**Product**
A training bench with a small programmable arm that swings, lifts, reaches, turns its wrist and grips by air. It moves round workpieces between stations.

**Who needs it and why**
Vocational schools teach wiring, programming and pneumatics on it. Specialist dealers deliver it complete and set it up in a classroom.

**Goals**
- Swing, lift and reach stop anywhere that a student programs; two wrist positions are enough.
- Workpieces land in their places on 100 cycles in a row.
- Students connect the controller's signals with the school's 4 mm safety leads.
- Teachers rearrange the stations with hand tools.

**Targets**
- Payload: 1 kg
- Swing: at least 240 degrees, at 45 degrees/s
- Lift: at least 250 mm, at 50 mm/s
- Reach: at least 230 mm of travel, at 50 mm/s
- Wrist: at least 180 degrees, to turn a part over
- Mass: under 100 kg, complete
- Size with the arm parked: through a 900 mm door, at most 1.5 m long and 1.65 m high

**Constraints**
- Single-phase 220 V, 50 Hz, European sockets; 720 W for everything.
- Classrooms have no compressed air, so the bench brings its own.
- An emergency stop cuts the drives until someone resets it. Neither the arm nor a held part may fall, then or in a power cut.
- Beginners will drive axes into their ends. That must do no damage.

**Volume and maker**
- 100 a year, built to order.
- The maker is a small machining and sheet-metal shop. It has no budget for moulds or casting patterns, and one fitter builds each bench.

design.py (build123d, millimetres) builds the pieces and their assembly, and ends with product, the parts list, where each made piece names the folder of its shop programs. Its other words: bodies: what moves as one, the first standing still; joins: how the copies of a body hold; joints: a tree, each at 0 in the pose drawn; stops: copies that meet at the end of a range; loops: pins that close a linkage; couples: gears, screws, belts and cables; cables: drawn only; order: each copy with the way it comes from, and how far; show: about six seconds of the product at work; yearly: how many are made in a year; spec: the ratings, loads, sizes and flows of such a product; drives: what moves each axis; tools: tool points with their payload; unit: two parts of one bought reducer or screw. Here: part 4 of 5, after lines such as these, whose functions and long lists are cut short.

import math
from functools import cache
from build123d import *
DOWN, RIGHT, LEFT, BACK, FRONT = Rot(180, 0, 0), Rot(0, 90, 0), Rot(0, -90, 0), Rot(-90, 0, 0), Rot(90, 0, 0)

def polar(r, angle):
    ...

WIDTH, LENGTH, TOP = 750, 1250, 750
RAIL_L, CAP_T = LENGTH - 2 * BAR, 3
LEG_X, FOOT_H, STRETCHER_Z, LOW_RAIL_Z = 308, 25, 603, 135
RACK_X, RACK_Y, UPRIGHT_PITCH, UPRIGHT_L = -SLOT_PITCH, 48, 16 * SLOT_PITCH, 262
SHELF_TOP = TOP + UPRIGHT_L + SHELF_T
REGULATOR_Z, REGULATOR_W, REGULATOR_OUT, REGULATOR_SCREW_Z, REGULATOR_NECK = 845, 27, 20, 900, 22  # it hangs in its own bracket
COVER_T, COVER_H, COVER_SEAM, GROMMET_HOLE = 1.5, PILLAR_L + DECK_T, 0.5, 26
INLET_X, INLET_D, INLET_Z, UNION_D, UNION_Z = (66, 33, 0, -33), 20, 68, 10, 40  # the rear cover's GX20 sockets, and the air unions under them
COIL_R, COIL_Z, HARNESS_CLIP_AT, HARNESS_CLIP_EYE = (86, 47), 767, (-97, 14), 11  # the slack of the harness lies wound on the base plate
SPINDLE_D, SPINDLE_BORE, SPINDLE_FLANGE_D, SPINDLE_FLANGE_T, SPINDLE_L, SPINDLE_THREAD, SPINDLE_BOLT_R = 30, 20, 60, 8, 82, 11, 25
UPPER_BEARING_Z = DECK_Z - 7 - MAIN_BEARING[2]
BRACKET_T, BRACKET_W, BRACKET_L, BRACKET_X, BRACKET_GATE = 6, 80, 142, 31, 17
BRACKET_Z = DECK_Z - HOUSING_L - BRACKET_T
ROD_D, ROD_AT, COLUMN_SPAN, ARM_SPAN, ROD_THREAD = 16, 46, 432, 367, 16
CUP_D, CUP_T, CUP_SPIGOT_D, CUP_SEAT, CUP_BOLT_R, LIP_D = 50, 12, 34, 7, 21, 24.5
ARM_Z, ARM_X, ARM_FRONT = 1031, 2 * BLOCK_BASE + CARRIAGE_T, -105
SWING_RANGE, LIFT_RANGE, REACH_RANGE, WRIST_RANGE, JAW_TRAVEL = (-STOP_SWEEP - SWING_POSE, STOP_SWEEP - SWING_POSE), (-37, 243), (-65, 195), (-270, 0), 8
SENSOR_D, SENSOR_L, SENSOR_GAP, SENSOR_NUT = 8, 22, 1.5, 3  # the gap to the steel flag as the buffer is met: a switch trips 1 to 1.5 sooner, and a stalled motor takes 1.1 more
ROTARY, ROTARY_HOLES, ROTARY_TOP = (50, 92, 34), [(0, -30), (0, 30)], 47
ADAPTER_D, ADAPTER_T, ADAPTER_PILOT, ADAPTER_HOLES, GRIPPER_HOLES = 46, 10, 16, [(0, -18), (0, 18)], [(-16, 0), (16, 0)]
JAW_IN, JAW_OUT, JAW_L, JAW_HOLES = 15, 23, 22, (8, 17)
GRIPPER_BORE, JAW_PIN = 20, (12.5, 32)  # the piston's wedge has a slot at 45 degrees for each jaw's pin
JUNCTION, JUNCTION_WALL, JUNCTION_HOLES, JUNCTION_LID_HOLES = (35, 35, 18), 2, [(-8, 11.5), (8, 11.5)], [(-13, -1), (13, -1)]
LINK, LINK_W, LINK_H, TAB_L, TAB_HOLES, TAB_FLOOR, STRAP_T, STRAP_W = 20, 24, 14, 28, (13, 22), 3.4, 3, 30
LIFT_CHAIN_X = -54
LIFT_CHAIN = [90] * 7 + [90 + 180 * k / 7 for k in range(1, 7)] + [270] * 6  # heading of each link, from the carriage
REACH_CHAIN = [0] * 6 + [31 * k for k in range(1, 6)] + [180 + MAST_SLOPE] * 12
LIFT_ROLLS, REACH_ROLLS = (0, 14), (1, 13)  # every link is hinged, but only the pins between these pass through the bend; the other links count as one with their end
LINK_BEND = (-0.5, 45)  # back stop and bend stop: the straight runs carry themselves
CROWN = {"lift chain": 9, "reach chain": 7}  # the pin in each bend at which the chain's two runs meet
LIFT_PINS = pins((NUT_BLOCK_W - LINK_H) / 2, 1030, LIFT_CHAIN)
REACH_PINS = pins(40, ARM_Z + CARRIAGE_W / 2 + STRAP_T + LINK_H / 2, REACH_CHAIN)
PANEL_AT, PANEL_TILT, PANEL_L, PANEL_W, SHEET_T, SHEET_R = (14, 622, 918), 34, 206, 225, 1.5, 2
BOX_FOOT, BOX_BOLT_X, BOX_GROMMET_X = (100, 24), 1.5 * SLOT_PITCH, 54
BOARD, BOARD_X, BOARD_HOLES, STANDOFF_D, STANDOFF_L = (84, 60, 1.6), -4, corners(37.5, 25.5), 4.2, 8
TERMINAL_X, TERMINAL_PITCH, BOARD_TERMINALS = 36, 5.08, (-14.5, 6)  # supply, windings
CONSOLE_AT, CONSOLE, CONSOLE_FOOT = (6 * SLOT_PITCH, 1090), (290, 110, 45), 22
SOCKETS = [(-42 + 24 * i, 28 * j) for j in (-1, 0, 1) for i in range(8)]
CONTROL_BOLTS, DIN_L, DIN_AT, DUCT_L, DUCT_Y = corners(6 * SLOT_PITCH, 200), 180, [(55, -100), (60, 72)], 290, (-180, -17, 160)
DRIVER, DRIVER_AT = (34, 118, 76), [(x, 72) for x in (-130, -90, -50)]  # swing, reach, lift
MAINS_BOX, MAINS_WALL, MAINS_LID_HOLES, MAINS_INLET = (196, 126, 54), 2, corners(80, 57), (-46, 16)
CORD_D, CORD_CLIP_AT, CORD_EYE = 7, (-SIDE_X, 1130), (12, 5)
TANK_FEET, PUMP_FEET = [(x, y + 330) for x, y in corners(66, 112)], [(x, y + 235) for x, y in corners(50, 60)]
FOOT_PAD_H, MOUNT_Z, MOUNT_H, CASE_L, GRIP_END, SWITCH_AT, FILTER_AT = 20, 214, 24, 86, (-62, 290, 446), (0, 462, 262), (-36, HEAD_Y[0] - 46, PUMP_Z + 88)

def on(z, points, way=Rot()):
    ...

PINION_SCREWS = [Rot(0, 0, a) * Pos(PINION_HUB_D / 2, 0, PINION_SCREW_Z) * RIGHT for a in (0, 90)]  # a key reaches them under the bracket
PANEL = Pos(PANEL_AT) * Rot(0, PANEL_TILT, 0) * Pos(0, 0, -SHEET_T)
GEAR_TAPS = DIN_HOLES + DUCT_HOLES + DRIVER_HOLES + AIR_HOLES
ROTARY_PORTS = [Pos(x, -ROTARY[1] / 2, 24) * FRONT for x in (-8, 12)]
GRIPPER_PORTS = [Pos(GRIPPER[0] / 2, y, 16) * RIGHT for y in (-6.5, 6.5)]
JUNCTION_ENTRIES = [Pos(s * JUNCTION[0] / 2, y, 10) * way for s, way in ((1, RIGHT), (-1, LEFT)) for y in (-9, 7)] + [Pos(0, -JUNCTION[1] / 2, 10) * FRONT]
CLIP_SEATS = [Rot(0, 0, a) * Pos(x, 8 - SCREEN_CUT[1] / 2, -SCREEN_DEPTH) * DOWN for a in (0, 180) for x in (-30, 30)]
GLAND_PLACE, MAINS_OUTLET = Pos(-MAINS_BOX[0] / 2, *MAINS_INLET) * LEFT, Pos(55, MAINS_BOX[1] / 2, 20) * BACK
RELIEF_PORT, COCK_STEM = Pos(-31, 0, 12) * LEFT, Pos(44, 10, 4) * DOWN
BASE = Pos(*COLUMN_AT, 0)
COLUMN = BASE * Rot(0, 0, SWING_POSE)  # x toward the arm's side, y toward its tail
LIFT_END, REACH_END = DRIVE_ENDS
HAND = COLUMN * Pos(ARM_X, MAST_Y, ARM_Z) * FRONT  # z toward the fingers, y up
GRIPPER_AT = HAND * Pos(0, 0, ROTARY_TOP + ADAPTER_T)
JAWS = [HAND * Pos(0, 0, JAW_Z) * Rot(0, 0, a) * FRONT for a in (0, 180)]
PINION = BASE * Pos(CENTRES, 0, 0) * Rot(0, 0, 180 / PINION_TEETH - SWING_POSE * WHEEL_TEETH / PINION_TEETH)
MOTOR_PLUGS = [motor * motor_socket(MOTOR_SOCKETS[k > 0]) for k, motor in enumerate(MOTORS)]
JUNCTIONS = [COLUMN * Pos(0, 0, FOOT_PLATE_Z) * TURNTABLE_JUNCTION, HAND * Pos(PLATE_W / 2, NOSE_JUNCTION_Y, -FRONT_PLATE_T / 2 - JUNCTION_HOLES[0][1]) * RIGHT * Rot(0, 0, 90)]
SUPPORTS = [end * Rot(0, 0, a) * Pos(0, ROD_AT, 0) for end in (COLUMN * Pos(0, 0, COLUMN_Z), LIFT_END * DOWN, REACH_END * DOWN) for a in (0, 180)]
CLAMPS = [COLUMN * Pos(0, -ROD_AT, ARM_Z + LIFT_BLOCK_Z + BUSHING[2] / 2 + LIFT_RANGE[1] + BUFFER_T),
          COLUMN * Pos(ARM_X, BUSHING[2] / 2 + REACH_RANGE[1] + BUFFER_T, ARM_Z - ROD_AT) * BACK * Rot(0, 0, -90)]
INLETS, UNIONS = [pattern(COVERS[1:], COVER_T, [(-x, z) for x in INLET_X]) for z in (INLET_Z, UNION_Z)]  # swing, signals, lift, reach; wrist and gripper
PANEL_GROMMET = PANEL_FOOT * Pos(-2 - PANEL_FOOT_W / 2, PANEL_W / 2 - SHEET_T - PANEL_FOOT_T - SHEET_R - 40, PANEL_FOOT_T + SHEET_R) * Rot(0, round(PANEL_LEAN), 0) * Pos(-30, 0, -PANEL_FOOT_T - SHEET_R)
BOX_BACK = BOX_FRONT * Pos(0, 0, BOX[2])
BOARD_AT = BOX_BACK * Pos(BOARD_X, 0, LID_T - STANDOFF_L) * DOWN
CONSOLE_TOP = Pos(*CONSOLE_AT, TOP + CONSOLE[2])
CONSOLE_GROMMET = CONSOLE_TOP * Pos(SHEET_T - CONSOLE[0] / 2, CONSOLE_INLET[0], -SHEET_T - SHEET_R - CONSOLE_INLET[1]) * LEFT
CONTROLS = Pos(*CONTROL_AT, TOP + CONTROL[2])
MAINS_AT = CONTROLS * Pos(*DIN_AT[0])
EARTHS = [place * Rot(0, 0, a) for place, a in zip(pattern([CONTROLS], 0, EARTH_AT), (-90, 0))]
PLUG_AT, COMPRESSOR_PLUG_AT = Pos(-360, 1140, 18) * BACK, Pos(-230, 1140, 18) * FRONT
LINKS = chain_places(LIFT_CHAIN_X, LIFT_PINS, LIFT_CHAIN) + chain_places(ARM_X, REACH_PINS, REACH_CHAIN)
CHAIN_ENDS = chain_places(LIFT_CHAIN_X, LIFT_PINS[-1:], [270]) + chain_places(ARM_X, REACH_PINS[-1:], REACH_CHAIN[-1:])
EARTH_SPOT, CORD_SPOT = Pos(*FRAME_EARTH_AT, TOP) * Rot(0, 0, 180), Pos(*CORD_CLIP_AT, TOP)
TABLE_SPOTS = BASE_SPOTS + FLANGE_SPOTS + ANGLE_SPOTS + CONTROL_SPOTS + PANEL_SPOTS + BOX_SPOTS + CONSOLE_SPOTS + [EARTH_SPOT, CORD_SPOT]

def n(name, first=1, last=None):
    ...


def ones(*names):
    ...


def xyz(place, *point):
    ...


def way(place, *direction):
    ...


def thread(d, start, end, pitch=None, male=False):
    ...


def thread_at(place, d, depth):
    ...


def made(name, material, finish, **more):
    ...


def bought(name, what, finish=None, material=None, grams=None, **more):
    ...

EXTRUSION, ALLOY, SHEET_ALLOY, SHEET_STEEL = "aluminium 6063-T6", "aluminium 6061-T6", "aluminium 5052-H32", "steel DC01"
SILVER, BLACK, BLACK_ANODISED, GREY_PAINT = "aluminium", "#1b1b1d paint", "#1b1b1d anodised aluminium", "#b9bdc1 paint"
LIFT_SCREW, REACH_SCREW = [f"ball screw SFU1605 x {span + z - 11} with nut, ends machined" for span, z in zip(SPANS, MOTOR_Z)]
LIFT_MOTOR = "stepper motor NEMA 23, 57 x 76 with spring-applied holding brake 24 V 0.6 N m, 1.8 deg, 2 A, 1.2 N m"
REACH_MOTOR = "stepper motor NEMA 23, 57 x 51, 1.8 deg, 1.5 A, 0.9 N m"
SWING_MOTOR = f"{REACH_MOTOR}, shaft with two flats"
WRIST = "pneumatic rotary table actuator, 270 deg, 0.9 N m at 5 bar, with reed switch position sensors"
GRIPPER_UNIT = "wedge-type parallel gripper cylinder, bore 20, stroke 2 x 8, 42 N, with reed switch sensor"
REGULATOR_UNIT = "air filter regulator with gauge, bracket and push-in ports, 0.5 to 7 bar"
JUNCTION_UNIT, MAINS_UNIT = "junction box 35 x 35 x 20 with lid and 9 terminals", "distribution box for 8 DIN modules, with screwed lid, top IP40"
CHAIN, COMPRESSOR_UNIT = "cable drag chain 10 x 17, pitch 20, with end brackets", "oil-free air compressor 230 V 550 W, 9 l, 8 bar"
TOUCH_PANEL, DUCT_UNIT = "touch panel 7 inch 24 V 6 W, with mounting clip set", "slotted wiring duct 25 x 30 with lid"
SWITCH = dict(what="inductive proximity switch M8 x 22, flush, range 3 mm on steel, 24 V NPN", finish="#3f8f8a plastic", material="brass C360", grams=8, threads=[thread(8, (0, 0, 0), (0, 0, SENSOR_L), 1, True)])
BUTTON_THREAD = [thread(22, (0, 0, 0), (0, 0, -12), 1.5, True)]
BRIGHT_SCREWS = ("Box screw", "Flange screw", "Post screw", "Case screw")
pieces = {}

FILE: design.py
for entry in [
    made("Plank", EXTRUSION, "#aebac4 anodised aluminium"),
    *[made(name, EXTRUSION, SILVER) for name in ("End rail", "Long rail", "Cross rail", "Right leg", "Left leg", "Upright", "Short post")],
    *[made(name, ALLOY, BLACK_ANODISED) for name in ("Post flange", "Shelf", "Base plate", "Deck", "Turntable", "Foot plate", "End plate", "Bearing cup", "Carriage plate", "Rod clamp", "Gripper adapter",
                                                     "Motor plate")],
    *[made(name, ALLOY, SILVER) for name in ("Pillar", "Spindle housing", "Motor bracket", "Lift spacer", "Reach spacer", "Bushing block", "Nut block", "Front plate")],
    made("Sensor block", ALLOY, "#2c3440 anodised aluminium"),
    made("Finger", ALLOY, "#d2402f anodised aluminium"),
    made("Sign", "acrylic", "#d4d1d6 plastic"),
    *[made(name, "acetal (POM)", "#e4e2e0 plastic") for name in ("Tall nest", "Mid nest", "Low nest")],
    made("Workpiece", "acetal (POM)", "#1d1d22 plastic"),
    *[made(name, SHEET_STEEL, BLACK) for name in ("Front cover", "Rear cover")],
    *[made(name, SHEET_STEEL, GREY_PAINT) for name in ("Panel case", "Panel foot", "Console")],
    *[made(name, "mild steel S235", "zinc steel") for name in ("Chain plate", "Chain tray", "Chain post", "Chain mast")],
    made("Spindle", "steel C45", "blackened steel", threads=[thread(SPINDLE_D, (0, 0, -SPINDLE_L), (0, 0, SPINDLE_THREAD - SPINDLE_L), 1.5, True)]),
    *[made(name, "steel C45", "blackened steel") for name in ("Swing wheel", "Swing pinion", "Inner spacer", "Outer spacer")],
    made("Switch flag", SHEET_STEEL, "blackened steel"),
    made("Finger pad", "rubber NBR", "black rubber"),
    *[made(name, "hardened shaft steel", "chrome") for name in ("Column rod", "Arm rod")],
    made("Box shell", EXTRUSION, BLACK_ANODISED),
    *[made(name, SHEET_ALLOY, BLACK_ANODISED) for name in ("Box front", "Box back")],
    made("Control plate", SHEET_ALLOY, SILVER),
    made("Interface board", "FR4", "green"),
    *[bought(name, size, "zinc steel" if name in BRIGHT_SCREWS else None) for size, names in {
        "ISO7380 M8x40": ("Plank screw", "Leg screw", "Rail screw", "Cross rail screw"), "ISO4032 M8": ("Foot nut",), "ISO4035 M10x1": ("Union nut",),
        "ISO10642 M8x25": ("Post screw",), "ISO10642 M8x40": ("Tall nest screw",), "ISO4762 M8x20": ("Post cap screw",),
        "ISO4762 M6x16": ("Flange screw", "Base screw"), "ISO4762 M6x35": ("Wrist screw",), "ISO10642 M6x20": ("Pillar screw", "Rod screw"),
        "ISO7380 M6x10": ("Sheet foot screw", "Cord clip screw", "Frame earth screw", "Regulator screw"), "ISO7380 M6x12": ("Sign screw", "Angle screw"), "ISO7380 M6x14": ("Control plate screw",),
        "ISO10642 M5x12": ("Low nest screw",), "ISO10642 M5x16": ("Turntable screw",), "ISO10642 M5x20": ("Mid nest screw", "Housing screw", "Gripper screw", "Nut block screw"),
        "ISO4762 M5x16": ("Support screw",), "ISO4762 M5x20": ("Ball nut screw",), "ISO4762 M5x35": ("Foot screw",),
        "ISO4762 M4x12": ("Motor screw", "Motor plate screw"), "ISO4762 M4x16": ("Support clamp screw", "Adapter screw", "Spacer screw"), "ISO4762 M4x20": ("Cup screw",),
        "ISO4762 M4x25": ("Clamp screw",), "ISO4762 M4x45": ("Block screw",), "ISO4762 M4x55": ("Sensor block screw",), "ISO7089 M4": ("Earth washer",),
        "ISO7380 M4x6": ("Gear screw",), "ISO7380 M4x8": ("Case screw", "Earth screw", "Lift flag screw", "Junction screw", "Harness clip screw", "Mains rail screw"),
        "ISO7380 M4x10": ("Cover screw", "Home flag screw", "Box screw", "Clip screw", "Mains lid screw"),
        "ISO7380 M4x12": ("Finger screw", "Strap screw"), "ISO10642 M4x16": ("Bracket screw",), "ISO4026 M4x4": ("Pinion set screw",), "ISO7380 M3x6": ("Board screw", "Chain screw"),
        "ISO7380 M3x8": ("Flag screw", "Junction lid screw"), "CLINCH M4": ("Case nut",), "ISO2338 8x20": ("Stop pin",), f"STANDOFF M3x{STANDOFF_L}": ("Standoff",), "GLAND M16": ("Cord gland",),
        "BEARING 6001": ("Fixed bearing inner ring", "Fixed bearing outer ring"), "BEARING 6000": ("Floating bearing inner ring", "Floating bearing outer ring"),
    }.items() for name in names],
    bought("Levelling foot", "levelling foot M8 x 30, 40 across", "#6d6a66 plastic", "steel", 45, threads=[thread(8, (0, 0, 14), (0, 0, FOOT_H + 20), male=True)]),
    bought("Rack bracket", "die-cast corner bracket 35 x 35 x 28 with gussets, for slot 8", SILVER, "aluminium", 26),
    bought("Sign washer", "large washer ISO 7093, M6", "zinc steel", "steel", 2.8),
    bought("End cap", "end cap for 30 x 30 profile", "black plastic", "PA6", 3),
    bought("Post cap", "screw-on end cap for 30 x 30 profile", "black plastic", "PA6", 3),
    bought("Edge trim", "slot cover strip for slot 8", "black plastic", "PVC", 45),
    bought("Slot nut", "roll-in T-slot nut M6 with spring ball, for slot 8", "zinc steel", "steel", 7, threads=[thread(6, (0, 0, -1), (0, 0, -7.4))]),
    bought("Filter regulator", REGULATOR_UNIT, "#d5d2b8 plastic", "PA6", 110, threads=[thread(REGULATOR_NECK, (0, 0, 16), (0, 0, 25), 1.5, True)]),
    bought("Regulator bracket", REGULATOR_UNIT, "zinc steel", "steel", 28),
    bought("Regulator nut", REGULATOR_UNIT, "#d5d2b8 plastic", "PA6", 1.5, threads=[thread(REGULATOR_NECK, (0, 0, 0), (0, 0, 5), 1.5)]),
    bought("Panel socket", "keyed panel socket GX20, 5 A; one each with 4, 5, 6 and 12 poles", "chrome", "zinc", 16, threads=[thread(INLET_D, (0, 0, -COVER_T), (0, 0, 12), 1, True)]),
    bought("Socket nut", "thin nut M20 x 1 of a GX20 socket", "chrome", "brass C360", 3.5, threads=[thread(INLET_D, (0, 0, 0), (0, 0, 3), 1)]),
    bought("Cable plug", "keyed cable plug GX20 with screw ring, 5 A; one each with 4, 5, 6 and 12 poles", "chrome", "zinc", 32, threads=[thread(INLET_D, (0, 0, 5), (0, 0, 12.5), 1)]),
    bought("Air union", "push-in bulkhead union M10 x 1 for 3 mm tube", "chrome", "brass C360", 12, threads=[thread(UNION_D, (0, 0, -COVER_T), (0, 0, 9), 1, True)]),
    bought("Harness clip", "cable clamp for a flat bundle 8 x 16 and an M4 screw", "black plastic", "PA6", 0.8),
    bought("Stop sleeve", "rubber buffer sleeve 7.5 x 14 x 8, 90 Shore A", "black rubber", "rubber", 1),
    bought("Thin grommet", "rubber grommet 20 x 26 x 1.5", "black rubber", "rubber", 3),
    bought("Thick grommet", "rubber grommet 20 x 26 x 2", "black rubber", "rubber", 3),
    bought("Thrust bearing seat", "thrust ball bearing 51106, 30 x 47 x 11", "steel", "steel", 22),
    bought("Thrust bearing race", "thrust ball bearing 51106, 30 x 47 x 11", "steel", "steel", 40),
    bought("Swing bearing inner ring", "ball bearing 6006-2Z, 30 x 55 x 13", "steel", "steel", 40),
    bought("Swing bearing outer ring", "ball bearing 6006-2Z, 30 x 55 x 13", "steel", "steel", 76),
    bought("Swing motor", SWING_MOTOR, BLACK, "steel", 630),
    bought("Swing motor shaft", SWING_MOTOR, "steel", "steel", 16),
    bought("Motor plug", "keyed motor plug with latch, 6 poles, 3 A", "#e3e3df plastic", "PA6", 1.5),
    bought("Key", "parallel key DIN 6885-3, 8 x 5 x 16", "steel", "steel", 4),
    bought("Spindle nut", "lock nut KMK6, M30 x 1.5, self-locking", "steel", "steel", 42, threads=[thread(SPINDLE_D, (0, 0, 0), (0, 0, 7), 1.5)]),
    bought("Home switch", **SWITCH),
    bought("Limit switch", **SWITCH),
    bought("Switch nut", "thin nut M8 x 1, 13 across flats", "chrome", "brass C360", 2, threads=[thread(SENSOR_D, (0, 0, 0), (0, 0, SENSOR_NUT), 1)]),
    bought("Rod support", "flanged shaft support clamp SHF16", SILVER, "aluminium", 27, threads=[thread(4, (0.75, 12, 12), (9, 12, 12))]),
    bought("Screw circlip", "circlip DIN 471, 10 x 1", "blackened steel", "spring steel", 0.4, flexible=True),
    bought("Bushing circlip", "circlip DIN 471, 28 x 1.5", "blackened steel", "spring steel", 3, flexible=True),
    bought("Lift ball screw", LIFT_SCREW, "steel", "steel", 680, threads=[thread(12, (0, 0, CUP_SEAT - 2), (0, 0, 22), 1, True)]),
    bought("Lift ball nut", LIFT_SCREW, "steel", "steel", 180),
    bought("Reach ball screw", REACH_SCREW, "steel", "steel", 570, threads=[thread(12, (0, 0, CUP_SEAT - 2), (0, 0, 22), 1, True)]),
    bought("Reach ball nut", REACH_SCREW, "steel", "steel", 180),
    bought("Locknut", "ball screw locknut RN12, M12 x 1, with set screw and brass pad", "blackened steel", "steel", 16, threads=[thread(12, (0, 0, 0), (0, 0, 12), 1)]),
    bought("Coupling", "flexible clamp coupling 25 x 30, bores 8 and 10", SILVER, "aluminium", 30),
    bought("Lift motor", LIFT_MOTOR, BLACK, "steel", 1030),
    bought("Lift motor shaft", LIFT_MOTOR, "steel", "steel", 16),
    bought("Reach motor", REACH_MOTOR, BLACK, "steel", 630),
    bought("Reach motor shaft", REACH_MOTOR, "steel", "steel", 16),
    bought("Buffer", "rubber buffer ring 15.5 x 24 x 5, 90 Shore A", "black rubber", "rubber", 2),
    bought("Linear bushing", "linear ball bushing LM16LUU, 16 x 28 x 70", "steel", "steel", 145),
    bought("Wrist actuator", WRIST, "#b7b1a2 paint", "aluminium", 440, threads=[thread_at(p, 5, 6) for p in ROTARY_PORTS]),
    bought("Wrist table", WRIST, SILVER, "aluminium", 70, threads=[thread_at(p, 4, 9) for p in on(ROTARY_TOP, ADAPTER_HOLES)]),
    bought("Gripper body", GRIPPER_UNIT, SILVER, "aluminium", 120, threads=[thread_at(p, 5, 12) for p in on(0, GRIPPER_HOLES, DOWN)] + [thread_at(p, 5, 6) for p in GRIPPER_PORTS]),
    *[bought(name, GRIPPER_UNIT, "blackened steel", "steel", 22, threads=[thread(4, (JAW_OUT, y, 0), (JAW_IN, y, 0)) for y in JAW_HOLES]) for name in ("Near jaw", "Far jaw")],
    bought("Gripper piston", GRIPPER_UNIT, "steel", "steel", 26),
    bought("Air fitting", "push-in fitting M5 for 3 mm tube, with throttle", "chrome", "brass C360", 4, threads=[thread(5, (0, 0, 0), (0, 0, -4), male=True)]),
    bought("Junction box", JUNCTION_UNIT, "#c9b2a0 plastic", "PA6", 18, threads=[thread_at(p, 3, 9) for p in on(JUNCTION[2], JUNCTION_LID_HOLES)]),
    bought("Junction lid", JUNCTION_UNIT, "#c9b2a0 plastic", "PA6", 3),
    bought("Valve manifold", "manifold with two bistable 5/2 solenoid valves, 10 wide, 24 V 1 W, silencers, a non-return valve in the gripper's supply, and a twin pilot-operated non-return valve with hand release on the wrist's outlets", "#d8d8d2 paint", "aluminium", 260),
    bought("Dump valve", "3/2 solenoid dump valve G1/8, exhausts without power, 24 V 2.5 W, with silencer", "#d8d8d2 paint", "aluminium", 130),
    *[bought(name, CHAIN, "#232325 plastic", "PA6", 3) for name in ("Chain link", "Chain start", "Chain end")],
    bought("Touch panel", TOUCH_PANEL, "#70727c plastic", "ABS", 480, threads=[thread_at(p, 4, 10) for p in CLIP_SEATS]),
    bought("Touch screen", TOUCH_PANEL, "#4d566e plastic", "glass", 60),
    bought("Panel clip", TOUCH_PANEL, "black plastic", "PA6", 1.5),
    bought("Safety socket", "snap-in safety socket 4 mm", "#d9b81c plastic", "PA6", 3),
    bought("Lead plug", "4 mm plug of a safety patch lead", "#dcb914 plastic", "PA6", 3),
    bought("Emergency stop button", "latching mushroom stop button 22 mm, 2 NC, 24 V 3 A", "#c8341f plastic", "PA6", 45, threads=BUTTON_THREAD),
    bought("Push button", "push button 22 mm, 1 NO, 24 V", "#3c8a48 plastic", "PA6", 30, threads=BUTTON_THREAD),
    bought("Button nut", "ring nut M22 x 1.5", "black plastic", "PA6", 2, threads=[thread(22, (0, 0, 0), (0, 0, 6), 1.5)]),
    bought("DIN rail", "DIN rail 35 x 7.5, 180 long", "zinc steel", "steel", 60),
    bought("Duct", DUCT_UNIT, "#8b9088 plastic", "PVC", 50),
    bought("Duct lid", DUCT_UNIT, "#8b9088 plastic", "PVC", 20),
    bought("Stepper driver", "stepper driver 24 V, 4.2 A peak, 1600 steps a turn, inputs for 24 V, brake output", "#2c3a30 paint", "aluminium", 280),
    bought("Toothed lock washer", "toothed lock washer DIN 6797, M4", "zinc steel", "steel", 0.14),
    bought("Earth lug", "ring terminal M4 for the earth wire", "brass", "brass C260", 0.8),
    bought("Residual current breaker", "residual current circuit breaker with overcurrent trip (RCBO), 230 V C6 30 mA, with DIN clip", "#e3e3df plastic", "PA6", 190),
    bought("Power supply", "power supply 230 V to 24 V 6.25 A 150 W, with DIN clip", "#55585c plastic", "PC", 310),
    bought("Mains box", MAINS_UNIT, "#d4d6d2 plastic", "ABS V0", 190, threads=[thread_at(p, 4, 12) for p in on(MAINS_BOX[2], MAINS_LID_HOLES)] + [thread(16, xyz(GLAND_PLACE), xyz(GLAND_PLACE, 0, 0, -8), 1.5)]),
    bought("Mains lid", MAINS_UNIT, "#d4d6d2 plastic", "ABS V0", 42),
    bought("Terminal row", "terminal block row: three fuse terminals (5 A, 2 A, 1 A) and five three-level terminals, with DIN clip", "#b5b27a plastic", "PA6", 130),
    bought("PLC", "PLC 24 V 12 W, 14 inputs, 10 transistor outputs, with DIN clip", "#c9ccce plastic", "PC", 420),
    bought("Safety relay", "safety relay 24 V 2 W, two channels, monitored reset, 3 NO 6 A and 1 signal contact, with DIN clip", "#d9c11c plastic", "PA6", 180),
    bought("Frame earth lug", "ring terminal M6 for the earth wire", "brass", "brass C260", 1.6),
    bought("Frame toothed washer", "toothed lock washer DIN 6797, M6", "zinc steel", "steel", 0.35),
    bought("Cord clip", "cable clamp, P form, for a 7 mm cord and an M6 screw", "zinc steel", "steel", 6),
    bought("Mains plug", "European mains plug CEE 7/7, 230 V 16 A", "black plastic", "PVC", 50),
    bought("Air tank", COMPRESSOR_UNIT, "#dcd6b2 paint", "steel", 5000,
           threads=[thread_at(p, 6, 12) for p in on(FOOT_PAD_H, TANK_FEET, DOWN) + on(MOUNT_Z, PUMP_FEET)] + [thread(12, SWITCH_AT, xyz(Pos(SWITCH_AT), 0, 0, 10), 1.5, True)]),
    bought("Tank foot", COMPRESSOR_UNIT, "black rubber", "rubber", 40, threads=[thread(6, (0, 0, FOOT_PAD_H), (0, 0, FOOT_PAD_H + 10), male=True)]),
    bought("Pump mount", COMPRESSOR_UNIT, "black rubber", "rubber", 15, threads=[thread(6, (0, 0, z), (0, 0, z + 10), male=True) for z in (-10, MOUNT_H)]),
    bought("Pump", COMPRESSOR_UNIT, "#8d8d90 paint", "aluminium", 4200, threads=[thread_at(p, 6, 12) for p in on(MOUNT_Z + MOUNT_H, PUMP_FEET, DOWN)] + [thread_at(Pos(FILTER_AT) * FRONT, 8, 12)]),
    bought("Pump motor", COMPRESSOR_UNIT, BLACK, "steel", 4600),
    bought("Fan cover", COMPRESSOR_UNIT, "black plastic", "PP", 70),
    bought("Intake filter", COMPRESSOR_UNIT, "black plastic", "PP", 50, threads=[thread(8, (0, 0, 0), (0, 0, -10), male=True)]),
    bought("Handle grip", COMPRESSOR_UNIT, "black rubber", "rubber", 22),
    bought("Pressure switch", COMPRESSOR_UNIT, "#2a2320 plastic", "PA6", 420, threads=[thread(12, (0, 0, 0), (0, 0, 12), 1.5), thread_at(RELIEF_PORT, 8, 10)]),
    bought("Safety valve", COMPRESSOR_UNIT, "brass", "brass C360", 35, threads=[thread(8, (0, 0, 0), (0, 0, -8), male=True)]),
    bought("Cock lever", COMPRESSOR_UNIT, "#a3262a plastic", "PA6", 3),
]:
    pieces.update(entry)


def drive_end(k):
    """What stands still at the motor end of slide k (0 lift, 1 reach), and what turns there."""
    side = ("Lift", "Reach")[k]
    still = (n("End plate", k + 1) + n("Bearing cup", k + 1) + n("Cup screw", 4 * k + 1, 4 * k + 4) + n("Fixed bearing outer ring", 2 * k + 1, 2 * k + 2)
             + n("Floating bearing outer ring", k + 1) + n("Rod support", 2 * k + 3, 2 * k + 4) + n("Support clamp screw", 2 * k + 3, 2 * k + 4)
             + n("Support screw", 4 * k + 1, 4 * k + 4) + n(f"{side} spacer", 1, 4) + n("Motor plate", k + 1) + n(f"{side} motor") + n("Motor plug", k + 1)
             + [screw for name in ("Spacer screw", "Motor plate screw", "Motor screw") for screw in n(name, 4 * k + 1, 4 * k + 4)]
             + n("Junction box", k + 1) + n("Junction lid", k + 1) + n("Junction screw", 2 * k + 1, 2 * k + 2) + n("Junction lid screw", 2 * k + 1, 2 * k + 2)
             + n("Rod clamp", k + 1) + n("Clamp screw", k + 1) + n("Buffer", 2 * k + 1, 2 * k + 2))
    turning = (ones(f"{side} ball screw", f"{side} motor shaft") + n("Fixed bearing inner ring", 2 * k + 1, 2 * k + 2)
               + [f"{name}-{k + 1}" for name in ("Floating bearing inner ring", "Screw circlip", "Locknut", "Coupling")])
    return still, turning


# Each chain: first copy, headings, links that roll, and the bodies at its two ends.
CHAINS = {"lift chain": (0, LIFT_CHAIN, LIFT_ROLLS, "carriage", "column"), "reach chain": (len(LIFT_CHAIN), REACH_CHAIN, REACH_ROLLS, "carriage", "arm")}
ACROSS_ARM, ALONG_ARM, UP = way(COLUMN, 1, 0, 0), way(COLUMN, 0, -1, 0), [0, 0, 1]


def link_body(chain, k):
    _, _, (first, last), start, end = CHAINS[chain]
    return start if k < first else end if k >= last else f"{chain} {k + 1}"


def hinged_at(chain, k):
    """The link that hangs on pin k, seen from the nearer end."""
    return link_body(chain, k - (k > CROWN[chain]))


def bent_at(chain, k):
    """The angle between the links at pin k, or its mean between two pins."""
    headings, pin = CHAINS[chain][1], math.floor(k)
    return (pin + 1 - k) * (headings[pin] - headings[max(pin - 1, 0)]) + (k - pin) * (headings[pin + 1] - headings[pin])


bodies = {
    "frame": n("Plank"),
    "column": drive_end(0)[0] + ones("Spindle", "Thrust bearing race", "Inner spacer", "Key", "Swing wheel", "Spindle nut", "Turntable", "Stop pin", "Stop sleeve", "Home flag screw",
                                     "Foot plate", "Sensor block", "Chain post", "Chain end")
    + n("Swing bearing inner ring", 1, 2) + n("Turntable screw", 1, 4) + n("Rod support", 1, 2) + n("Support clamp screw", 1, 2) + n("Foot screw", 1, 4) + n("Column rod", 1, 2)
    + n("Sensor block screw", 1, 2) + n("Limit switch", 1, 2) + n("Switch nut", 2, 3) + n("Chain screw", 5, 6) + n("Strap screw", 5, 6),
    "swing pinion": ones("Swing motor shaft", "Swing pinion") + n("Pinion set screw", 1, 2),
    "lift screw": drive_end(0)[1],
    "carriage": ones("Carriage plate", "Lift ball nut", "Reach ball nut", "Chain plate", "Chain tray", "Lift flag screw") + n("Bushing block", 1, 4) + n("Linear bushing", 1, 4)
    + n("Bushing circlip", 1, 8) + n("Switch flag", 1, 3) + n("Flag screw", 1, 6)
    + n("Block screw", 1, 16) + n("Nut block", 1, 2) + n("Nut block screw", 1, 4) + n("Ball nut screw", 1, 8) + n("Chain start", 1, 2) + n("Chain screw", 1, 4) + n("Strap screw", 1, 4),
    "arm": drive_end(1)[0] + ones("Front plate", "Wrist actuator", "Chain mast") + n("Arm rod", 1, 2) + n("Rod screw", 1, 2) + n("Wrist screw", 1, 2)
    + n("Air fitting", 1, 2) + n("Limit switch", 3, 4) + n("Switch nut", 4, 5) + n("Chain end", 2) + n("Chain screw", 7, 8) + n("Strap screw", 7, 8),
    "reach screw": drive_end(1)[1],
    "hand": ones("Wrist table", "Gripper adapter", "Gripper body") + n("Adapter screw", 1, 2) + n("Gripper screw", 1, 2) + n("Air fitting", 3, 4),
    "near finger": ones("Near jaw", "Finger") + n("Finger pad", 1, 2) + n("Finger screw", 1, 2),
    "gripper piston": ones("Gripper piston"),
    "far finger": n("Far jaw") + n("Finger", 2) + n("Finger pad", 3, 4) + n("Finger screw", 3, 4),
    "workpiece": ones("Workpiece"),
}
# The stop pin's sleeve meets the end of its groove just past either end of the swing; the slides end on their buffers.
# At its lowest the arm clears the touch panel. The rack and the post stand inside its circle: the PLC's program keeps it clear of them.
joints = [
    {"name": "swing", "type": "hinge", "on": "frame", "moves": "column", "at": xyz(BASE, 0, 0, UPPER_BEARING_Z), "axis": UP, "range": SWING_RANGE},
    {"name": "swing pinion", "type": "hinge", "on": "frame", "moves": "swing pinion", "at": xyz(PINION, 0, 0, BRACKET_Z + BRACKET_T), "axis": UP},
    {"name": "lift", "type": "slide", "on": "column", "moves": "carriage", "at": xyz(COLUMN, 0, 0, ARM_Z), "axis": UP, "range": LIFT_RANGE},
    {"name": "lift screw", "type": "hinge", "on": "column", "moves": "lift screw", "at": xyz(LIFT_END), "axis": UP},
    {"name": "reach", "type": "slide", "on": "carriage", "moves": "arm", "at": xyz(COLUMN, ARM_X, 0, ARM_Z), "axis": ALONG_ARM, "range": REACH_RANGE, "after": {"lift": 70}},  # the hand above the rack
    {"name": "reach screw", "type": "hinge", "on": "arm", "moves": "reach screw", "at": xyz(REACH_END), "axis": ALONG_ARM},
    {"name": "wrist", "type": "hinge", "on": "arm", "moves": "hand", "at": xyz(HAND, 0, 0, ROTARY[2]), "axis": ALONG_ARM, "range": WRIST_RANGE},  # air holds it at either stop: fingers level at 0; the other is set by its screw
    {"name": "grip", "type": "slide", "on": "hand", "moves": "gripper piston", "at": xyz(GRIPPER_AT, 0, 0, 7), "axis": ALONG_ARM, "range": (0, JAW_TRAVEL)},
    *[{"name": f"{side} jaw", "type": "slide", "on": "hand", "moves": f"{side} finger", "at": xyz(jaw, JAW_IN, 0, 0), "axis": way(jaw, -1, 0, 0), "range": (0, JAW_TRAVEL)}
      for side, jaw in zip(("near", "far"), JAWS)],
    # The workpiece only stands in its seat; this joint is the way that the gripper carries it
    {"name": "workpiece", "type": "turn-slide", "on": "frame", "moves": "workpiece", "at": xyz(BASE, 0, 0, SHELF_TOP), "axis": UP, "loose": True,
     "range": {"slide": (0, 200), "turn": (0, 40)}, "after": {"workpiece.slide": 60}},
]
loops = [{"between": ["gripper piston", f"{side} finger"], "type": "slot", "at": xyz(GRIPPER_AT, s * JAW_PIN[0], 0, JAW_PIN[1]), "axis": UP, "along": way(GRIPPER_AT * Rot(0, 45 * s, 0), 0, 0, 1)}
         for side, s in (("near", 1), ("far", -1))]
for chain, (before, headings, (first, last), *_) in CHAINS.items():
    crown = CROWN[chain]
    for k in range(len(headings)):
        bodies.setdefault(link_body(chain, k), []).append(f"Chain link-{before + k + 1}")
    for k in [*range(first, crown), *range(last, crown, -1)]:
        joints.append({"name": hinged_at(chain, k), "type": "hinge", "on": link_body(chain, k - (k < crown)), "moves": hinged_at(chain, k), "at": xyz(LINKS[before + k]),
                       "axis": way(COLUMN, 1 if k < crown else -1, 0, 0), "limp": True, "range": [stop - bent_at(chain, k) for stop in LINK_BEND]})
    loops.append({"between": [link_body(chain, crown - 1), link_body(chain, crown)], "at": xyz(LINKS[before + crown]), "axis": ACROSS_ARM})

# ---------------------------------------------------------------- order of assembly
# Medium thread lock goes on the screws of all that swings, on the pinion's set screws and on the nests' screws.
# Each bushing block is pushed against its land as it is screwed on. The rod supports and ball nuts are tightened last, after each slide has been run to its motor's end.
# The spindle nut is set to a light preload, and each switch to its gap by its own thread and nut.
TO_RIGHT, TO_LEFT, TO_BACK, TO_FRONT, UNDER = [1, 0, 0], [-1, 0, 0], [0, 1, 0], [0, -1, 0], [0, 0, -1]
NOSE, TAIL, ARM_SIDE, CHAIN_SIDE = ALONG_ARM, way(COLUMN, 0, 1, 0), ACROSS_ARM, way(COLUMN, -1, 0, 0)


def put(copies, side=None, travel=60):
    copies = [copies] if isinstance(copies, str) else copies
    return {"put": copies, "from": side, "travel": travel} if side else {"put": copies}


def group(name, side, travel, *steps):
    return [{"group": name, "steps": list(steps)}, put(f"@{name}", side, travel)]


def bearing(name, k):
    return n(f"{name} inner ring", k) + n(f"{name} outer ring", k)


def block_steps(k, axis, side, flags=()):
    back = [-v for v in axis]
    flagged = [step for j, end in zip(flags, (axis, back)) for step in (put(n("Switch flag", j), end, 15), put(n("Flag screw", 2 * j - 1, 2 * j), end, 15))]
    return [*group(f"block {k}", side, 60, put(n("Bushing block", k)), put(n("Linear bushing", k), axis, 70), put(n("Bushing circlip", 2 * k - 1), axis, 15), put(n("Bushing circlip", 2 * k), back, 15), *flagged),
            put(n("Block screw", 4 * k - 3, 4 * k), side)]


def drive_end_steps(k, out, switch):
    side, inward = ("Lift", "Reach")[k], [-v for v in out]
    return [
        put(n("Buffer", 2 * k + 2), out, 90),
        *group(f"{side.lower()} clamp", out, 90, put(n("Rod clamp", k + 1)), put(n("Limit switch", switch), inward, 30), put(n("Switch nut", switch + 1), inward, 15)),
        put(n("Clamp screw", k + 1), way(CLAMPS[k], 0, -1, 0), 30),
        *group(f"{side.lower()} end", out, 90, put(n("Bearing cup", k + 1)), put(bearing("Fixed bearing", 2 * k + 1), out, 20), put(bearing("Fixed bearing", 2 * k + 2), out, 20),
               put(n("End plate", k + 1), out, 20), put(n("Cup screw", 4 * k + 1, 4 * k + 4), out, 25), put(n("Rod support", 2 * k + 3, 2 * k + 4), inward, 20),
               put(n("Support screw", 4 * k + 1, 4 * k + 4), inward, 20), put(n(f"{side} spacer", 1, 4), out, 20), put(n("Spacer screw", 4 * k + 1, 4 * k + 4), inward, 25)),
        *[put(n("Support clamp screw", j), way(SUPPORTS[j - 1], -1, 0, 0), 25) for j in (2 * k + 3, 2 * k + 4)],
        put(n("Locknut", k + 1), out), put(n("Coupling", k + 1), out, 20), put(n("Motor plate", k + 1), out, 20), put(n("Motor plate screw", 4 * k + 1, 4 * k + 4), out, 20),
        put(ones(f"{side} motor", f"{side} motor shaft"), out, 30), put(n("Motor screw", 4 * k + 1, 4 * k + 4), out, 80), put(n("Motor plug", k + 1), ARM_SIDE, 15)]


def junction_steps(k):
    side = way(JUNCTIONS[k], 0, 0, 1)
    return [put(n("Junction box", k + 1), side, 20), put(n("Junction screw", 2 * k + 1, 2 * k + 2), side, 30), put(n("Junction lid", k + 1), side, 15), put(n("Junction lid screw", 2 * k + 1, 2 * k + 2), side, 15)]


NUTS_IN_TABLE, LINK_COUNT = len(TABLE_SPOTS), len(LINKS)
order = [
    # frame and top
    put(n("Long rail", 5)), put(n("Cross rail"), TO_FRONT), put(n("Cross rail", 2), TO_BACK), put(n("Rail screw", 3), TO_FRONT), put(n("Rail screw", 6), TO_BACK),
    *group("right side", TO_RIGHT, 60, put(n("Long rail", 4)), put("Right leg-1", TO_FRONT), put("Left leg-2", TO_BACK), put("Rail screw-1", TO_FRONT), put("Rail screw-5", TO_BACK)),
    *group("left side", TO_LEFT, 60, put(n("Long rail", 3)), put("Left leg-1", TO_FRONT), put("Right leg-2", TO_BACK), put("Rail screw-2", TO_FRONT), put("Rail screw-4", TO_BACK)),
    put(["Cross rail screw-1", "Cross rail screw-4"], TO_RIGHT), put(n("Cross rail screw", 2, 3), TO_LEFT),
    *[step for k in range(1, 5) for step in group(f"foot {k}", UNDER, 30, put(n("Levelling foot", k)), put(n("Foot nut", k), UP, 30))],
    *group("top", UP, 60, put("End rail-1"), *[put(plank, TO_BACK) for plank in n("Plank", 1, 6)], put(n("Long rail", 1, 2), TO_BACK), put(n("Plank screw", 1, 14), TO_FRONT),
           put(n("Slot nut", 1, NUTS_IN_TABLE), TO_BACK, RAIL_L), put("End rail-2", TO_BACK), put(n("Plank screw", 15, 28), TO_BACK),
           put(["End cap-1", "End cap-4"], TO_RIGHT, 15), put(n("End cap", 2, 3), TO_LEFT, 15), put("Edge trim-1", TO_FRONT, 15), put("Edge trim-2", TO_BACK, 15)),
    put(n("Leg screw", 1, 4), UP),
    # swing base
    *group("base", UP, 60, put("Base plate-1"), put(n("Pillar", 1, 4), UP), put(n("Pillar screw", 1, 4), UNDER, 25), put("Harness clip-1", UP, 20), put("Harness clip screw-1", UP, 30)),
    put(n("Base screw", 1, 4), UP),
    *group("swing drive", UP, 120, put("Spindle housing-1"), put("Deck-1", UP), put(n("Housing screw", 1, 4), UP), put(n("Home switch") + n("Limit switch", 5, 6), UNDER, 25),
           put(n("Switch nut") + n("Switch nut", 6, 7), UNDER, 15),
           put(bearing("Swing bearing", 1), UNDER), put(ones("Inner spacer", "Outer spacer"), UNDER), put(bearing("Swing bearing", 2), UNDER),
           put(ones("Thrust bearing seat", "Thrust bearing race"), UP), put("Spindle-1", UP, 100), put("Key-1", ARM_SIDE, 30),
           *group("swing motor", UNDER, 60, put(ones("Swing motor", "Swing motor shaft")), put("Swing pinion-1", UNDER, 25),
                  *[put(n("Pinion set screw", k + 1), way(PINION * p, 0, 0, 1), 15) for k, p in enumerate(PINION_SCREWS)],
                  put("Motor bracket-1", UNDER, 30), put(n("Motor screw", 9, 12), UP, 60), put("Motor plug-3", TO_BACK, 15)),
           put(n("Bracket screw", 1, 4), UNDER, 40), put("Swing wheel-1", UNDER, 40), put("Spindle nut-1", UNDER, 20)),
    put(n("Pillar screw", 5, 8), UP), put("Front cover-1", TO_FRONT, 110),
    *group("rear cover", TO_BACK, 110, put("Rear cover-1"), put(n("Panel socket", 1, 4) + n("Air union", 1, 4), TO_FRONT, 20), put(n("Socket nut", 1, 4) + n("Union nut", 1, 4), TO_BACK, 20)),
    put(n("Cover screw", 1, 4), TO_FRONT, 15), put(n("Cover screw", 5, 8), TO_BACK, 15), put(n("Cable plug", 1, 4), TO_BACK, 20),
    *group("turntable", UP, 40, put("Turntable-1"), put("Stop pin-1", UP, 25), put("Stop sleeve-1", UNDER, 15), put("Home flag screw-1", UNDER, 15), *junction_steps(0)),
    put(n("Turntable screw", 1, 4), UP),
    # column
    put("Foot plate-1", UP), put(n("Rod support", 1, 2), UP), put(n("Column rod", 1, 2), UP), put(n("Foot screw", 1, 4), UP),
    *[put(n("Support clamp screw", j), way(SUPPORTS[j - 1], -1, 0, 0), 25) for j in (1, 2)], put("Buffer-1", UP, COLUMN_SPAN),
    *group("sensor block", UP, 60, put("Sensor block-1"), put("Limit switch-1", TAIL, 30), put("Switch nut-2", TAIL, 15)), put(n("Sensor block screw", 1, 2), UP),
    *group("carriage", UP, COLUMN_SPAN + 20, put("Carriage plate-1"), put("Nut block-1", CHAIN_SIDE), put(n("Nut block screw", 1, 2), ARM_SIDE), put("Nut block-2", ARM_SIDE), put(n("Nut block screw", 3, 4), CHAIN_SIDE),
           put(ones("Lift ball screw", "Lift ball nut"), UNDER, 340), put(n("Ball nut screw", 1, 4), UNDER, 30),
           put(ones("Reach ball screw", "Reach ball nut"), NOSE, 300), put(n("Ball nut screw", 5, 8), NOSE, 30),
           *block_steps(1, UP, CHAIN_SIDE, [1]), *block_steps(2, UP, CHAIN_SIDE), *block_steps(3, TAIL, ARM_SIDE, [2, 3]), *block_steps(4, TAIL, ARM_SIDE), put("Lift flag screw-1", TAIL, 15),
           put("Chain plate-1", TAIL), put(n("Strap screw", 1, 2), TAIL),
           put(bearing("Floating bearing", 1), UNDER, 20), put("Screw circlip-1", UNDER, 10), put(bearing("Floating bearing", 2), NOSE, 20), put("Screw circlip-2", NOSE, 10)),
    *drive_end_steps(0, UP, 2),
    # arm and hand
    *group("arm", NOSE, ARM_SPAN, put("Front plate-1"), put(n("Arm rod", 1, 2), TAIL), put(n("Rod screw", 1, 2), NOSE), put("Buffer-3", TAIL, ARM_SPAN), put("Limit switch-4", NOSE, 30),
           put("Switch nut-5", TAIL, 15)),
    *drive_end_steps(1, TAIL, 3),
    put(ones("Wrist actuator", "Wrist table"), NOSE, 30), put(n("Wrist screw", 1, 2), NOSE, 40), put(n("Air fitting", 1, 2), UNDER, 15),
    *group("gripper", NOSE, 20, put(ones("Gripper body", "Gripper piston", "Near jaw", "Far jaw")), put("Gripper adapter-1", TAIL, 20), put(n("Gripper screw", 1, 2), TAIL, 25), put(n("Air fitting", 3, 4), ARM_SIDE, 15)),
    put(n("Adapter screw", 1, 2), NOSE, 70),
    *group("near finger", ARM_SIDE, 20, put("Finger-1"), put(n("Finger pad", 1, 2), CHAIN_SIDE, 10)), put(n("Finger screw", 1, 2), ARM_SIDE, 20),
    *group("far finger", CHAIN_SIDE, 20, put("Finger-2"), put(n("Finger pad", 3, 4), ARM_SIDE, 10)), put(n("Finger screw", 3, 4), CHAIN_SIDE, 20),
    *junction_steps(1),
    put("Chain start-1", NOSE, 16), put(n("Chain screw", 1, 2), NOSE, 20),
    *group("chain post", UP, 30, put("Chain post-1"), put("Chain end-1", TAIL, 20), put(n("Chain screw", 5, 6), TAIL, 20)), put(n("Strap screw", 5, 6), UP, 20),
    put("Chain tray-1", UP, 20), put(n("Strap screw", 3, 4), UP, 20), put("Chain start-2", UP, 20), put(n("Chain screw", 3, 4), UP, 20),
    *group("chain mast", UP, 30, put("Chain mast-1"), put("Chain end-2", UNDER, 20), put(n("Chain screw", 7, 8), way(CHAIN_ENDS[1], 0, 0, 1), 20)), put(n("Strap screw", 7, 8), NOSE, 20),
    {"put": n("Chain link", 1, LINK_COUNT)[::2], "in_place": "opened"}, {"put": n("Chain link", 1, LINK_COUNT)[1::2], "in_place": "opened"},
    # rack and posts
    *group("rack", UP, 40, put("Shelf-1"), put(n("Upright", 1, 2), UNDER, 20), put(n("Post screw", 3, 4), UP, 30), put(n("Slot nut", NUTS_IN_TABLE + 1, NUTS_IN_TABLE + 6), UNDER, UPRIGHT_L),
           put(n("Rack bracket", 1, 2), TO_BACK, 20), put(n("Angle screw", 3, 4), TO_BACK, 20), put(ones("Mid nest", "Low nest"), UP, 20), put(ones("Mid nest screw", "Low nest screw"), UP, 40)),
    put(n("Angle screw", 1, 2), UP, 20), put("Sign-1", TO_BACK, 40), put(n("Sign washer", 1, 4), TO_BACK, 20), put(n("Sign screw", 1, 4), TO_BACK, 20),
    *group("post", UP, 40, put("Upright-3"), put("Post flange-1", UNDER, 20), put("Post screw-1", UNDER, 30)),
    *group("short post", UP, 40, put("Short post-1"), put("Post flange-2", UNDER, 20), put("Post screw-2", UNDER, 30), put(n("Slot nut", NUTS_IN_TABLE + 7), UP, 90), put("Post cap-1", UP, 15), put("Post cap screw-1", UP, 25)),
    put(n("Flange screw", 1, 4), UP, 25), put("Tall nest-1", UP, 20), put("Tall nest screw-1", UP),
    put(ones("Filter regulator", "Regulator bracket", "Regulator nut"), TO_LEFT, 30), put("Regulator screw-1", TO_LEFT, 40),
    # controls
    *group("panel foot", UP, 30, put("Panel foot-1"), put(n("Case nut", 1, 2), TO_BACK, 10), put(n("Case nut", 3, 4), TO_FRONT, 10)),
    put(n("Sheet foot screw", 1, 2), UP, 20), put("Thick grommet-1", way(PANEL_GROMMET, 0, 0, 1), 15),
    *group("panel", way(PANEL, 0, 0, 1), 120, put("Panel case-1"), put(ones("Touch panel", "Touch screen"), way(PANEL, 0, 0, 1), 30), put(n("Panel clip", 1, 4), way(PANEL, 0, 0, -1), 30),
           put(n("Clip screw", 1, 4), way(PANEL, 0, 0, -1), 30)),
    put(n("Case screw", 1, 2), TO_FRONT, 15), put(n("Case screw", 3, 4), TO_BACK, 15),
    *group("box", UP, 30, put("Box back-1"), put(n("Standoff", 1, 4), TO_BACK, 15), put("Interface board-1", TO_FRONT, 20), put(n("Board screw", 1, 4), TO_FRONT, 15), put("Thick grommet-2", TO_BACK, 15),
           put("Box shell-1", TO_FRONT, 40), put(n("Box screw", 5, 8), TO_BACK, 15), put("Box front-1", TO_FRONT, 15), put(n("Box screw", 1, 4), TO_FRONT, 15)),
    put(n("Sheet foot screw", 3, 4), UP, 20),
    *group("console", UP, 30, put("Console-1"), put(n("Safety socket", 1, len(SOCKETS)), UP, 20), put(n("Emergency stop button") + n("Push button", 1, 2), UP, 40), put(n("Button nut", 1, 3), UNDER, 45),
           put("Thin grommet-1", TO_LEFT, 15)),
    put(n("Sheet foot screw", 5, 8), UP, 20), put(n("Lead plug", 1, len(SOCKETS)), UP, 20),
    *group("control plate", UP, 30, put("Control plate-1"), put(n("DIN rail", 2) + n("Duct", 1, 3) + n("Stepper driver", 1, 3) + ones("Dump valve", "Valve manifold", "Mains box"), UP, 20),
           put(n("Toothed lock washer", 1, 2), UP, 60), put(n("Earth lug", 1, 2), UP, 60), put(n("Earth washer", 1, 2), UP, 60), put(n("Gear screw", 1, len(GEAR_TAPS) - 2) + n("Earth screw", 1, 2), UP, 90),
           put(n("Duct lid", 1, 3), UP, 15), put(ones("Terminal row", "Safety relay", "PLC"), TO_RIGHT, DIN_L),
           *group("mains rail", UP, 60, put("DIN rail-1"), put("Residual current breaker-1", TO_LEFT, 60), put("Power supply-1", TO_RIGHT, 130)),
           put(n("Mains rail screw", 1, 2), UP, 80), put("Cord gland-1", TO_LEFT, 9), put("Mains lid-1", UP, 30), put(n("Mains lid screw", 1, 4), UP, 20)),
    put(n("Control plate screw", 1, 4), UP, 20), put(ones("Frame toothed washer", "Cord clip"), UP, 20), put("Frame earth lug-1", UP, 20), put(ones("Frame earth screw", "Cord clip screw"), UP, 20),
    put(ones("Air tank", "Pump", "Pump motor", "Intake filter", "Handle grip", "Pressure switch", "Safety valve", "Cock lever") + n("Tank foot", 1, 4) + n("Pump mount", 1, 4) + n("Fan cover", 1, 2), TO_LEFT, 300),
    put(n("Mains plug", 1, 2), UP, 30), put("Workpiece-1", UP, 20),
]

# ---------------------------------------------------------------- cables and hoses
# Mains 220 V: plug -> cord clip -> gland -> breaker (6 A, 30 mA) -> power supply, all under the mains box's screwed lid.
#   The earth core has its own screw on the bare control plate, and a second lead bonds the table.
# 24 V, 6.25 A from the supply to three fuse terminals: 5 A drives (3.9 A), 2 A PLC, touch panel and safety relay (0.85 A), 1 A sensors, valves and console (0.5 A).
# Stop button: both contacts and the reset button are wired straight to the safety relay, which stays off until reset is pressed and let go.
#   Its contacts feed the three stepper drivers, the interface board, the dump valve and the valve coils; its signal contact is patched to the PLC.
# Swing motor 1.5 A: stepper driver 1 -> interface board -> black cable to the base. Without the drive rail the board's relays short both windings and stop the column.
# Lift motor 2 A, set to 1 A, and its brake 0.3 A: stepper driver 3 and its brake output -> base -> grey cable through the spindle. The brake closes without power and holds 750 N.
# Reach motor 1.5 A: stepper driver 2 -> base -> spindle and both chains.
# The steppers run open loop from six PLC outputs (swing: 0.26 mm a step at the rack), and home on their switches.
# Sensors: reach and reed switches -> junction box at the nose -> junction box on the turntable, with the lift switches -> signal socket, with the swing switches -> terminal row.
#   The six limit switches go on to PLC inputs by fixed wires.
# Console: sockets 1 to 12 carry start button and its common, stop signal, home switch, three reed switches, 0 V and the four valve coils.
#   Sockets 13 to 24 carry the PLC's six inputs, two commons and four outputs in the same order; the leads join each to its fellow.
# Air, 5 bar: compressor, on its own plug -> filter regulator -> dump valve -> manifold -> four 3 mm tubes through base, spindle and both chains -> wrist and gripper.
#   In a stop the twin non-return valve shuts in the wrist's air; the one in the gripper's supply and the bistable spool keep the grip, which the valve's hand button lets go.
# The harness takes the swing by bending, not by twisting: a metre of it lies in the base as a loose coil that winds and unwinds like a clock spring.
# Cables are tied to the turntable's slot, the end brackets of both chains and the ducts; the ties are left out
GREY_CABLE, BLACK_CABLE, HOSE, YELLOW_LEAD, EARTH_WIRE = "#b9b9b4 plastic", "black rubber", "#cfd3cf plastic", "#dcb914 plastic", "#7fa82a plastic"
WORLD, LEVELS = Pos(0, 0, 0), (10.5, 15, 20, 24.5)  # the layers of cable in a duct


def via(body, place, *points):
    return [(body, (place * Pos(p)).position) for p in points]

def cable(d, finish, *legs, bend=4):
    """Straight runs between the corners given, with bends of so many diameters where there is room for them."""
    bodies_on, points = zip(*[corner for leg in legs for corner in leg])
    runs = [b - a for a, b in zip(points, points[1:])]
    wanted = [0] + [bend * d * math.tan(math.radians(a.get_angle(b)) / 2) for a, b in zip(runs, runs[1:])] + [0]
    share = [min(1, run.length / (a + b + 1e-9)) for run, a, b in zip(runs, wanted, wanted[1:])]
    marks = [(bodies_on[0], points[0], runs[0])]
    for k in range(1, len(runs)):
        back = wanted[k] * min(share[k - 1], share[k])
        marks += [(bodies_on[k], points[k] - runs[k - 1].normalized() * back, runs[k - 1]), (bodies_on[k], points[k] + runs[k].normalized() * back, runs[k])]
    marks.append((bodies_on[-1], points[-1], runs[-1]))
    kept = [m for m, after in zip(marks, marks[1:]) if (after[1] - m[1]).length > 2] + marks[-1:]
    return {"d": d, "finish": finish, "through": [[body, [round(v, 2) for v in p], [round(v, 4) for v in run.normalized()]] for body, p, run in kept]}


def strand(route, across, u, v):
    """One line of a bundle, u along across and v square to it at the start. A number among the route's corners turns the bundle by so many degrees on that run."""
    points = [corner[1] for corner in route if isinstance(corner, tuple)]
    runs = [(b - a).normalized() for a, b in zip(points, points[1:])]
    offset, line = Vector(across) * u + runs[0].cross(Vector(across)) * v, []
    for corner in route:
        run = runs[max(len(line) - 1, 0)]
        if isinstance(corner, tuple):
            mitre = run + runs[min(len(line), len(runs) - 1)]
            offset -= run * (offset.dot(mitre) / run.dot(mitre))
            line.append((corner[0], corner[1] + offset))
        else:
            offset = offset.rotate(Axis((0, 0, 0), run), corner)
    return line


def on_plate(*points):
    return via("frame", CONTROLS, *points)


def in_duct(start, end, duct_y, z):
    """From one unit's terminal (x, y) through a slot of the duct, along it, and out to another's."""
    return on_plate((*start, z), (start[0], duct_y, z), (end[0], duct_y, z), (*end, z))


def from_driver(k, y, down_y, z):
    """From a terminal on top of a driver, and down before or behind it."""
    x = DRIVER_AT[k][0]
    return on_plate((x, y, DRIVER[2] + 10), (x, y, DRIVER[2] + 32), (x, down_y, DRIVER[2] + 32), (x, down_y, z))


def off_plate(x, across, z, lane):
    """Along the middle duct, out of its right end and forward beside the control plate."""
    return on_plate((x, DUCT_Y[1] + across, z), (165 + lane, DUCT_Y[1] + across, z), (165 + lane, -90, -2), (165 + lane, -215 - lane, -2))


def to_inlet(k):
    return via("frame", INLETS[k], (-20, TOP + 4 - INLETS[k].position.Z, 140 + 7 * k), (0, 0, 85), (0, 0, 45))


def from_inlet(place, line):
    """From the back of a socket, or of a union, along the rear cover to the harness."""
    body, start = via("frame", place, (0, 0, -12))[0]
    return [(body, start), (body, Vector(start.X, line[0][1].Y, start.Z)), *line]


def into_junction(k, entry, straight):
    return via(("column", "arm")[k], JUNCTIONS[k] * JUNCTION_ENTRIES[entry], (0, 0, straight), (0, 0, -JUNCTION_WALL - 2))


def into_plug(body, k, side, straight):
    return via(body, MOTOR_PLUGS[k], (side * straight, 0, 3), (side * 7.9, 0, 3))


def along_chain(chain):
    before, headings, _, _, end = CHAINS[chain]
    return [corner for k in range(len(headings)) for corner in via(link_body(chain, k), LINKS[before + k], (0, 0, 0))] + via(end, LINKS[before + len(headings) - 1], (LINK, 0, 0))


def coil(k, z=COIL_Z):
    r = COIL_R[0] + (COIL_R[1] - COIL_R[0]) * k / 33
    return via("frame" if k < 17 else "column", BASE, (*polar(r / math.cos(math.radians(15)), 195 + 30 * k), z))


# From the turntable's slot down the spindle, flat out of its foot, then on edge round the coil and through the clip.
BASE_ROUTE = [*via("column", COLUMN, (-44, 0, 900), (-44, 0, 868.2), (0, 0, 868.2), (0, 0, 762.9), *[(x - 16, y + 21, 762.9) for x, y in (polar(22.6, a) for a in (248, 204, 160))]),
              *coil(33, 762.9), 30, *coil(32, 766), 30, *coil(31), 30, *[corner for k in range(30, -1, -1) for corner in coil(k)],
              *via("frame", BASE, (-COIL_R[0], 30, COIL_Z), (-COIL_R[0], 71, 784), (-66, 71, 792))]
# Up the post, through the lift chain, round the front of the carriage, through the reach chain and down behind the mast.
ARM_ROUTE = [*via("column", COLUMN, (-44, 0, 880), (-44, 0, 908), (-53, -73, 908), (-53, -73, 935)), -45, *via("column", COLUMN, (-53.5, -73.5, 970)), -45,
             *via("column", COLUMN, (LIFT_CHAIN_X, LIFT_PINS[-1][0], 1005)), *along_chain("lift chain")[::-1],
             *via("carriage", COLUMN, (LIFT_CHAIN_X, LIFT_PINS[0][0], 985), (LIFT_CHAIN_X, -14, 985), (-30, -52, 985), (-30, -96, 985), (-30, -96, 1012)), 45,
             *via("carriage", COLUMN, (-30, -96, 1046)), 45,
             *via("carriage", COLUMN, (-30, -96, 1080), *[(x, y, REACH_PINS[0][1]) for x, y in ((-30, -96), (35, -96), (35, -30), (ARM_X, 0))]), *along_chain("reach chain"),
             *via("arm", COLUMN, (ARM_X, -99, 1152.6), (ARM_X, -99, 1127), (84, -99, 1112), (109, -99, 1097), (106, -129, 1060), (102, -130, 1005))]
CABLE_LAYER, TUBE_LAYER, TUBE_LANES = -2.2, 2, (-5.1, -1.7, 1.7, 5.1)


def in_base(u, v):
    return strand(BASE_ROUTE, ALONG_ARM, u, v)[-2:0:-1]


def to_arm(u, v):
    return strand(ARM_ROUTE, ALONG_ARM, u, -v - 0.7)  # the cables lie on the floors of the end brackets


def on_board(y):
    return via("frame", BOARD_AT, (TERMINAL_X + 4.6, y, BOARD[2] + 5))


def hank(k):
    """A turn and a third of the yellow hank, which lies as a dome over the console's plugs and leaves the stop button free."""
    points = []
    for j in range(13):
        x, y = polar(165 - 7 * k + 9 * math.sin(2 * k + j), 40 * j + 30 * k)
        x = max(x, 2 * k - 100) if y > -25 else x
        least = 833 if y > 0 and x < 118 else 803 if x < 132 else 770
        points.append((165 + x, 1045 + 0.6 * y, max(least + k % 3 * 4, 894 - 0.0034 * (x - 20) ** 2 - 0.0012 * y ** 2 - 10 * (1 + math.sin(1.3 * j + 2 * k)))))
    return points


STRAY_LEADS = [  # those that hang out of the hank
    [(120, 1040, 850), (60, 960, 790), (70, 850, 754), (165, 800, 757), (200, 690, 755), (166, 668, 754), (158, 780, 757), (55, 850, 758), (35, 960, 790), (90, 1030, 860)],
    [(150, 1040, 856), (45, 960, 800), (60, 840, 762), (180, 770, 762), (205, 715, 766), (172, 690, 762), (152, 790, 764), (45, 860, 764), (20, 980, 805), (110, 1040, 866)],
    [(240, 1060, 866), (305, 1000, 820), (320, 930, 756), (312, 890, 754), (292, 930, 758), (295, 1010, 830), (220, 1050, 872)],
    [(215, 1120, 880), (250, 1130, 922), (296, 1130, 885), (285, 1128, 835), (315, 1125, 790), (310, 1060, 756), (300, 1040, 830), (240, 1060, 862)]]


def patch_lead(k, path):
    ends = [CONSOLE_TOP * Pos(*SOCKETS[j], 26.5) for j in (k, k + len(SOCKETS) // 2)]
    return cable(3.6, YELLOW_LEAD, via("frame", ends[0], (0, 0, 0), (0, 0, 32)), via("frame", WORLD, *path), via("frame", ends[1], (0, 0, 32), (0, 0, 0)), bend=30)


RED_WIRE, BLUE_WIRE, BROWN_WIRE = "#b5342a plastic", "#2f5fa8 plastic", "#6b4226 plastic"
BOX_INLET = BOX_BACK * Pos(BOX_GROMMET_X, 0, 0)
TERMINAL_Y, RELAY_Y, PLC_Y = [(DIN_AT[1][1] - half, DIN_AT[1][1] + half) for half in (43, 49.5, 50)]  # their front and back faces
LOOP_Y = PANEL_AT[2] + 4.5 - ARM_Z - LIFT_RANGE[0]  # the loops under the nose pass over the touch panel with the lift fully down
TUBE_ENDS = [*[via("arm", HAND, (x, LOOP_Y, z)) + via("arm", HAND * port, (0, 0, port.position.Y - LOOP_Y), (0, 0, 5)) for port, (x, z) in zip(ROTARY_PORTS[::-1], ((38, 20), (42, 12)))],
             *[via("arm", HAND, (48 + 5 * k, LOOP_Y, 20 - 6 * k), (56 + 6 * k, LOOP_Y, 80 + 10 * k)) + via("hand", GRIPPER_AT * port, (0, 0, 48 + 8 * k), (0, 0, 5)) for k, port in enumerate(GRIPPER_PORTS)]]
LOOMS = [on_plate(*[(x, y, LEVELS[1]) for x, y in ((10, TERMINAL_Y[1]), (10, DUCT_Y[2] + 3), (152, DUCT_Y[2] + 3))]) + via("frame", CONSOLE_GROMMET, (3, 4, 10)) + via("frame", CONSOLE_TOP, (-55, 34, -21), (-55, -14, -24)),
         on_plate((130, PLC_Y[1], 11), (130, 138.5, 11)) + via("frame", CONSOLE_TOP, (-60, 33.5, -28), (-55, 14, -30))]


def socket_wire(k):
    """From the terminal row or the PLC, in a loom of twelve, to the lug of socket k."""
    half, j = divmod(k, len(SOCKETS) // 2)
    x, y = SOCKETS[k]
    route = LOOMS[half] + [("frame", Vector(CONSOLE_AT[0] + x, *tuple(LOOMS[half][-1][1])[1:]))]
    line = strand(route, UP, 1.6 * (j // 4 - 1), 1.6 * (j % 4 - 1.5))
    return cable(1.5, GREY_CABLE, line, via("frame", CONSOLE_TOP, (x, y, line[-1][1].Z - TOP - CONSOLE[2]), (x, y, -16)))


cables = [
    # mains
    cable(CORD_D, BLACK_CABLE, via("frame", PLUG_AT, (0, 0, 50), (0, 0, 140)), via("frame", WORLD, (-360, 1280, 765)), via("frame", CORD_SPOT, *[(CORD_EYE[0], y, CORD_EYE[1]) for y in (70, 15, -15, -70)]),
          on_plate((-176, -80, 0)), via("frame", MAINS_AT * GLAND_PLACE, (0, 0, 130), (0, 0, -12)), bend=3.2),
    cable(2.5, EARTH_WIRE, on_plate((-31, -146, 14), (-20, -146, 14), (-6, -153, 10), (16, -153, 2.3)), via("frame", EARTHS[0], (0, -13, 2.3)), bend=3.2),
    cable(2.5, EARTH_WIRE, via("frame", EARTHS[1], (0, -13, 2), (0, -25, 2)), via("frame", EARTH_SPOT, (0, -27, 2.5), (0, -15, 2.5))),
    *[cable(2.5, finish, on_plate((-31, y, 17), (-22, y, 17), (-12, y - 5, z), (x, y - 5, z), (x, -141, z)), bend=3.2) for finish, x, y, z in ((BROWN_WIRE, 2, -144.7, 22), (BLUE_WIRE, 11, -147.3, 27))],
    *[cable(2.5, finish, in_duct((x, -59), (x + 36, -55), -42, z), bend=3.2) for finish, x, z in ((BROWN_WIRE, -6, 22), (BLUE_WIRE, 11, 27))],
    # 24 V and the drivers
    cable(4.5, RED_WIRE, in_duct((110, -55), (10, TERMINAL_Y[0]), DUCT_Y[1], LEVELS[2]), bend=3.2),
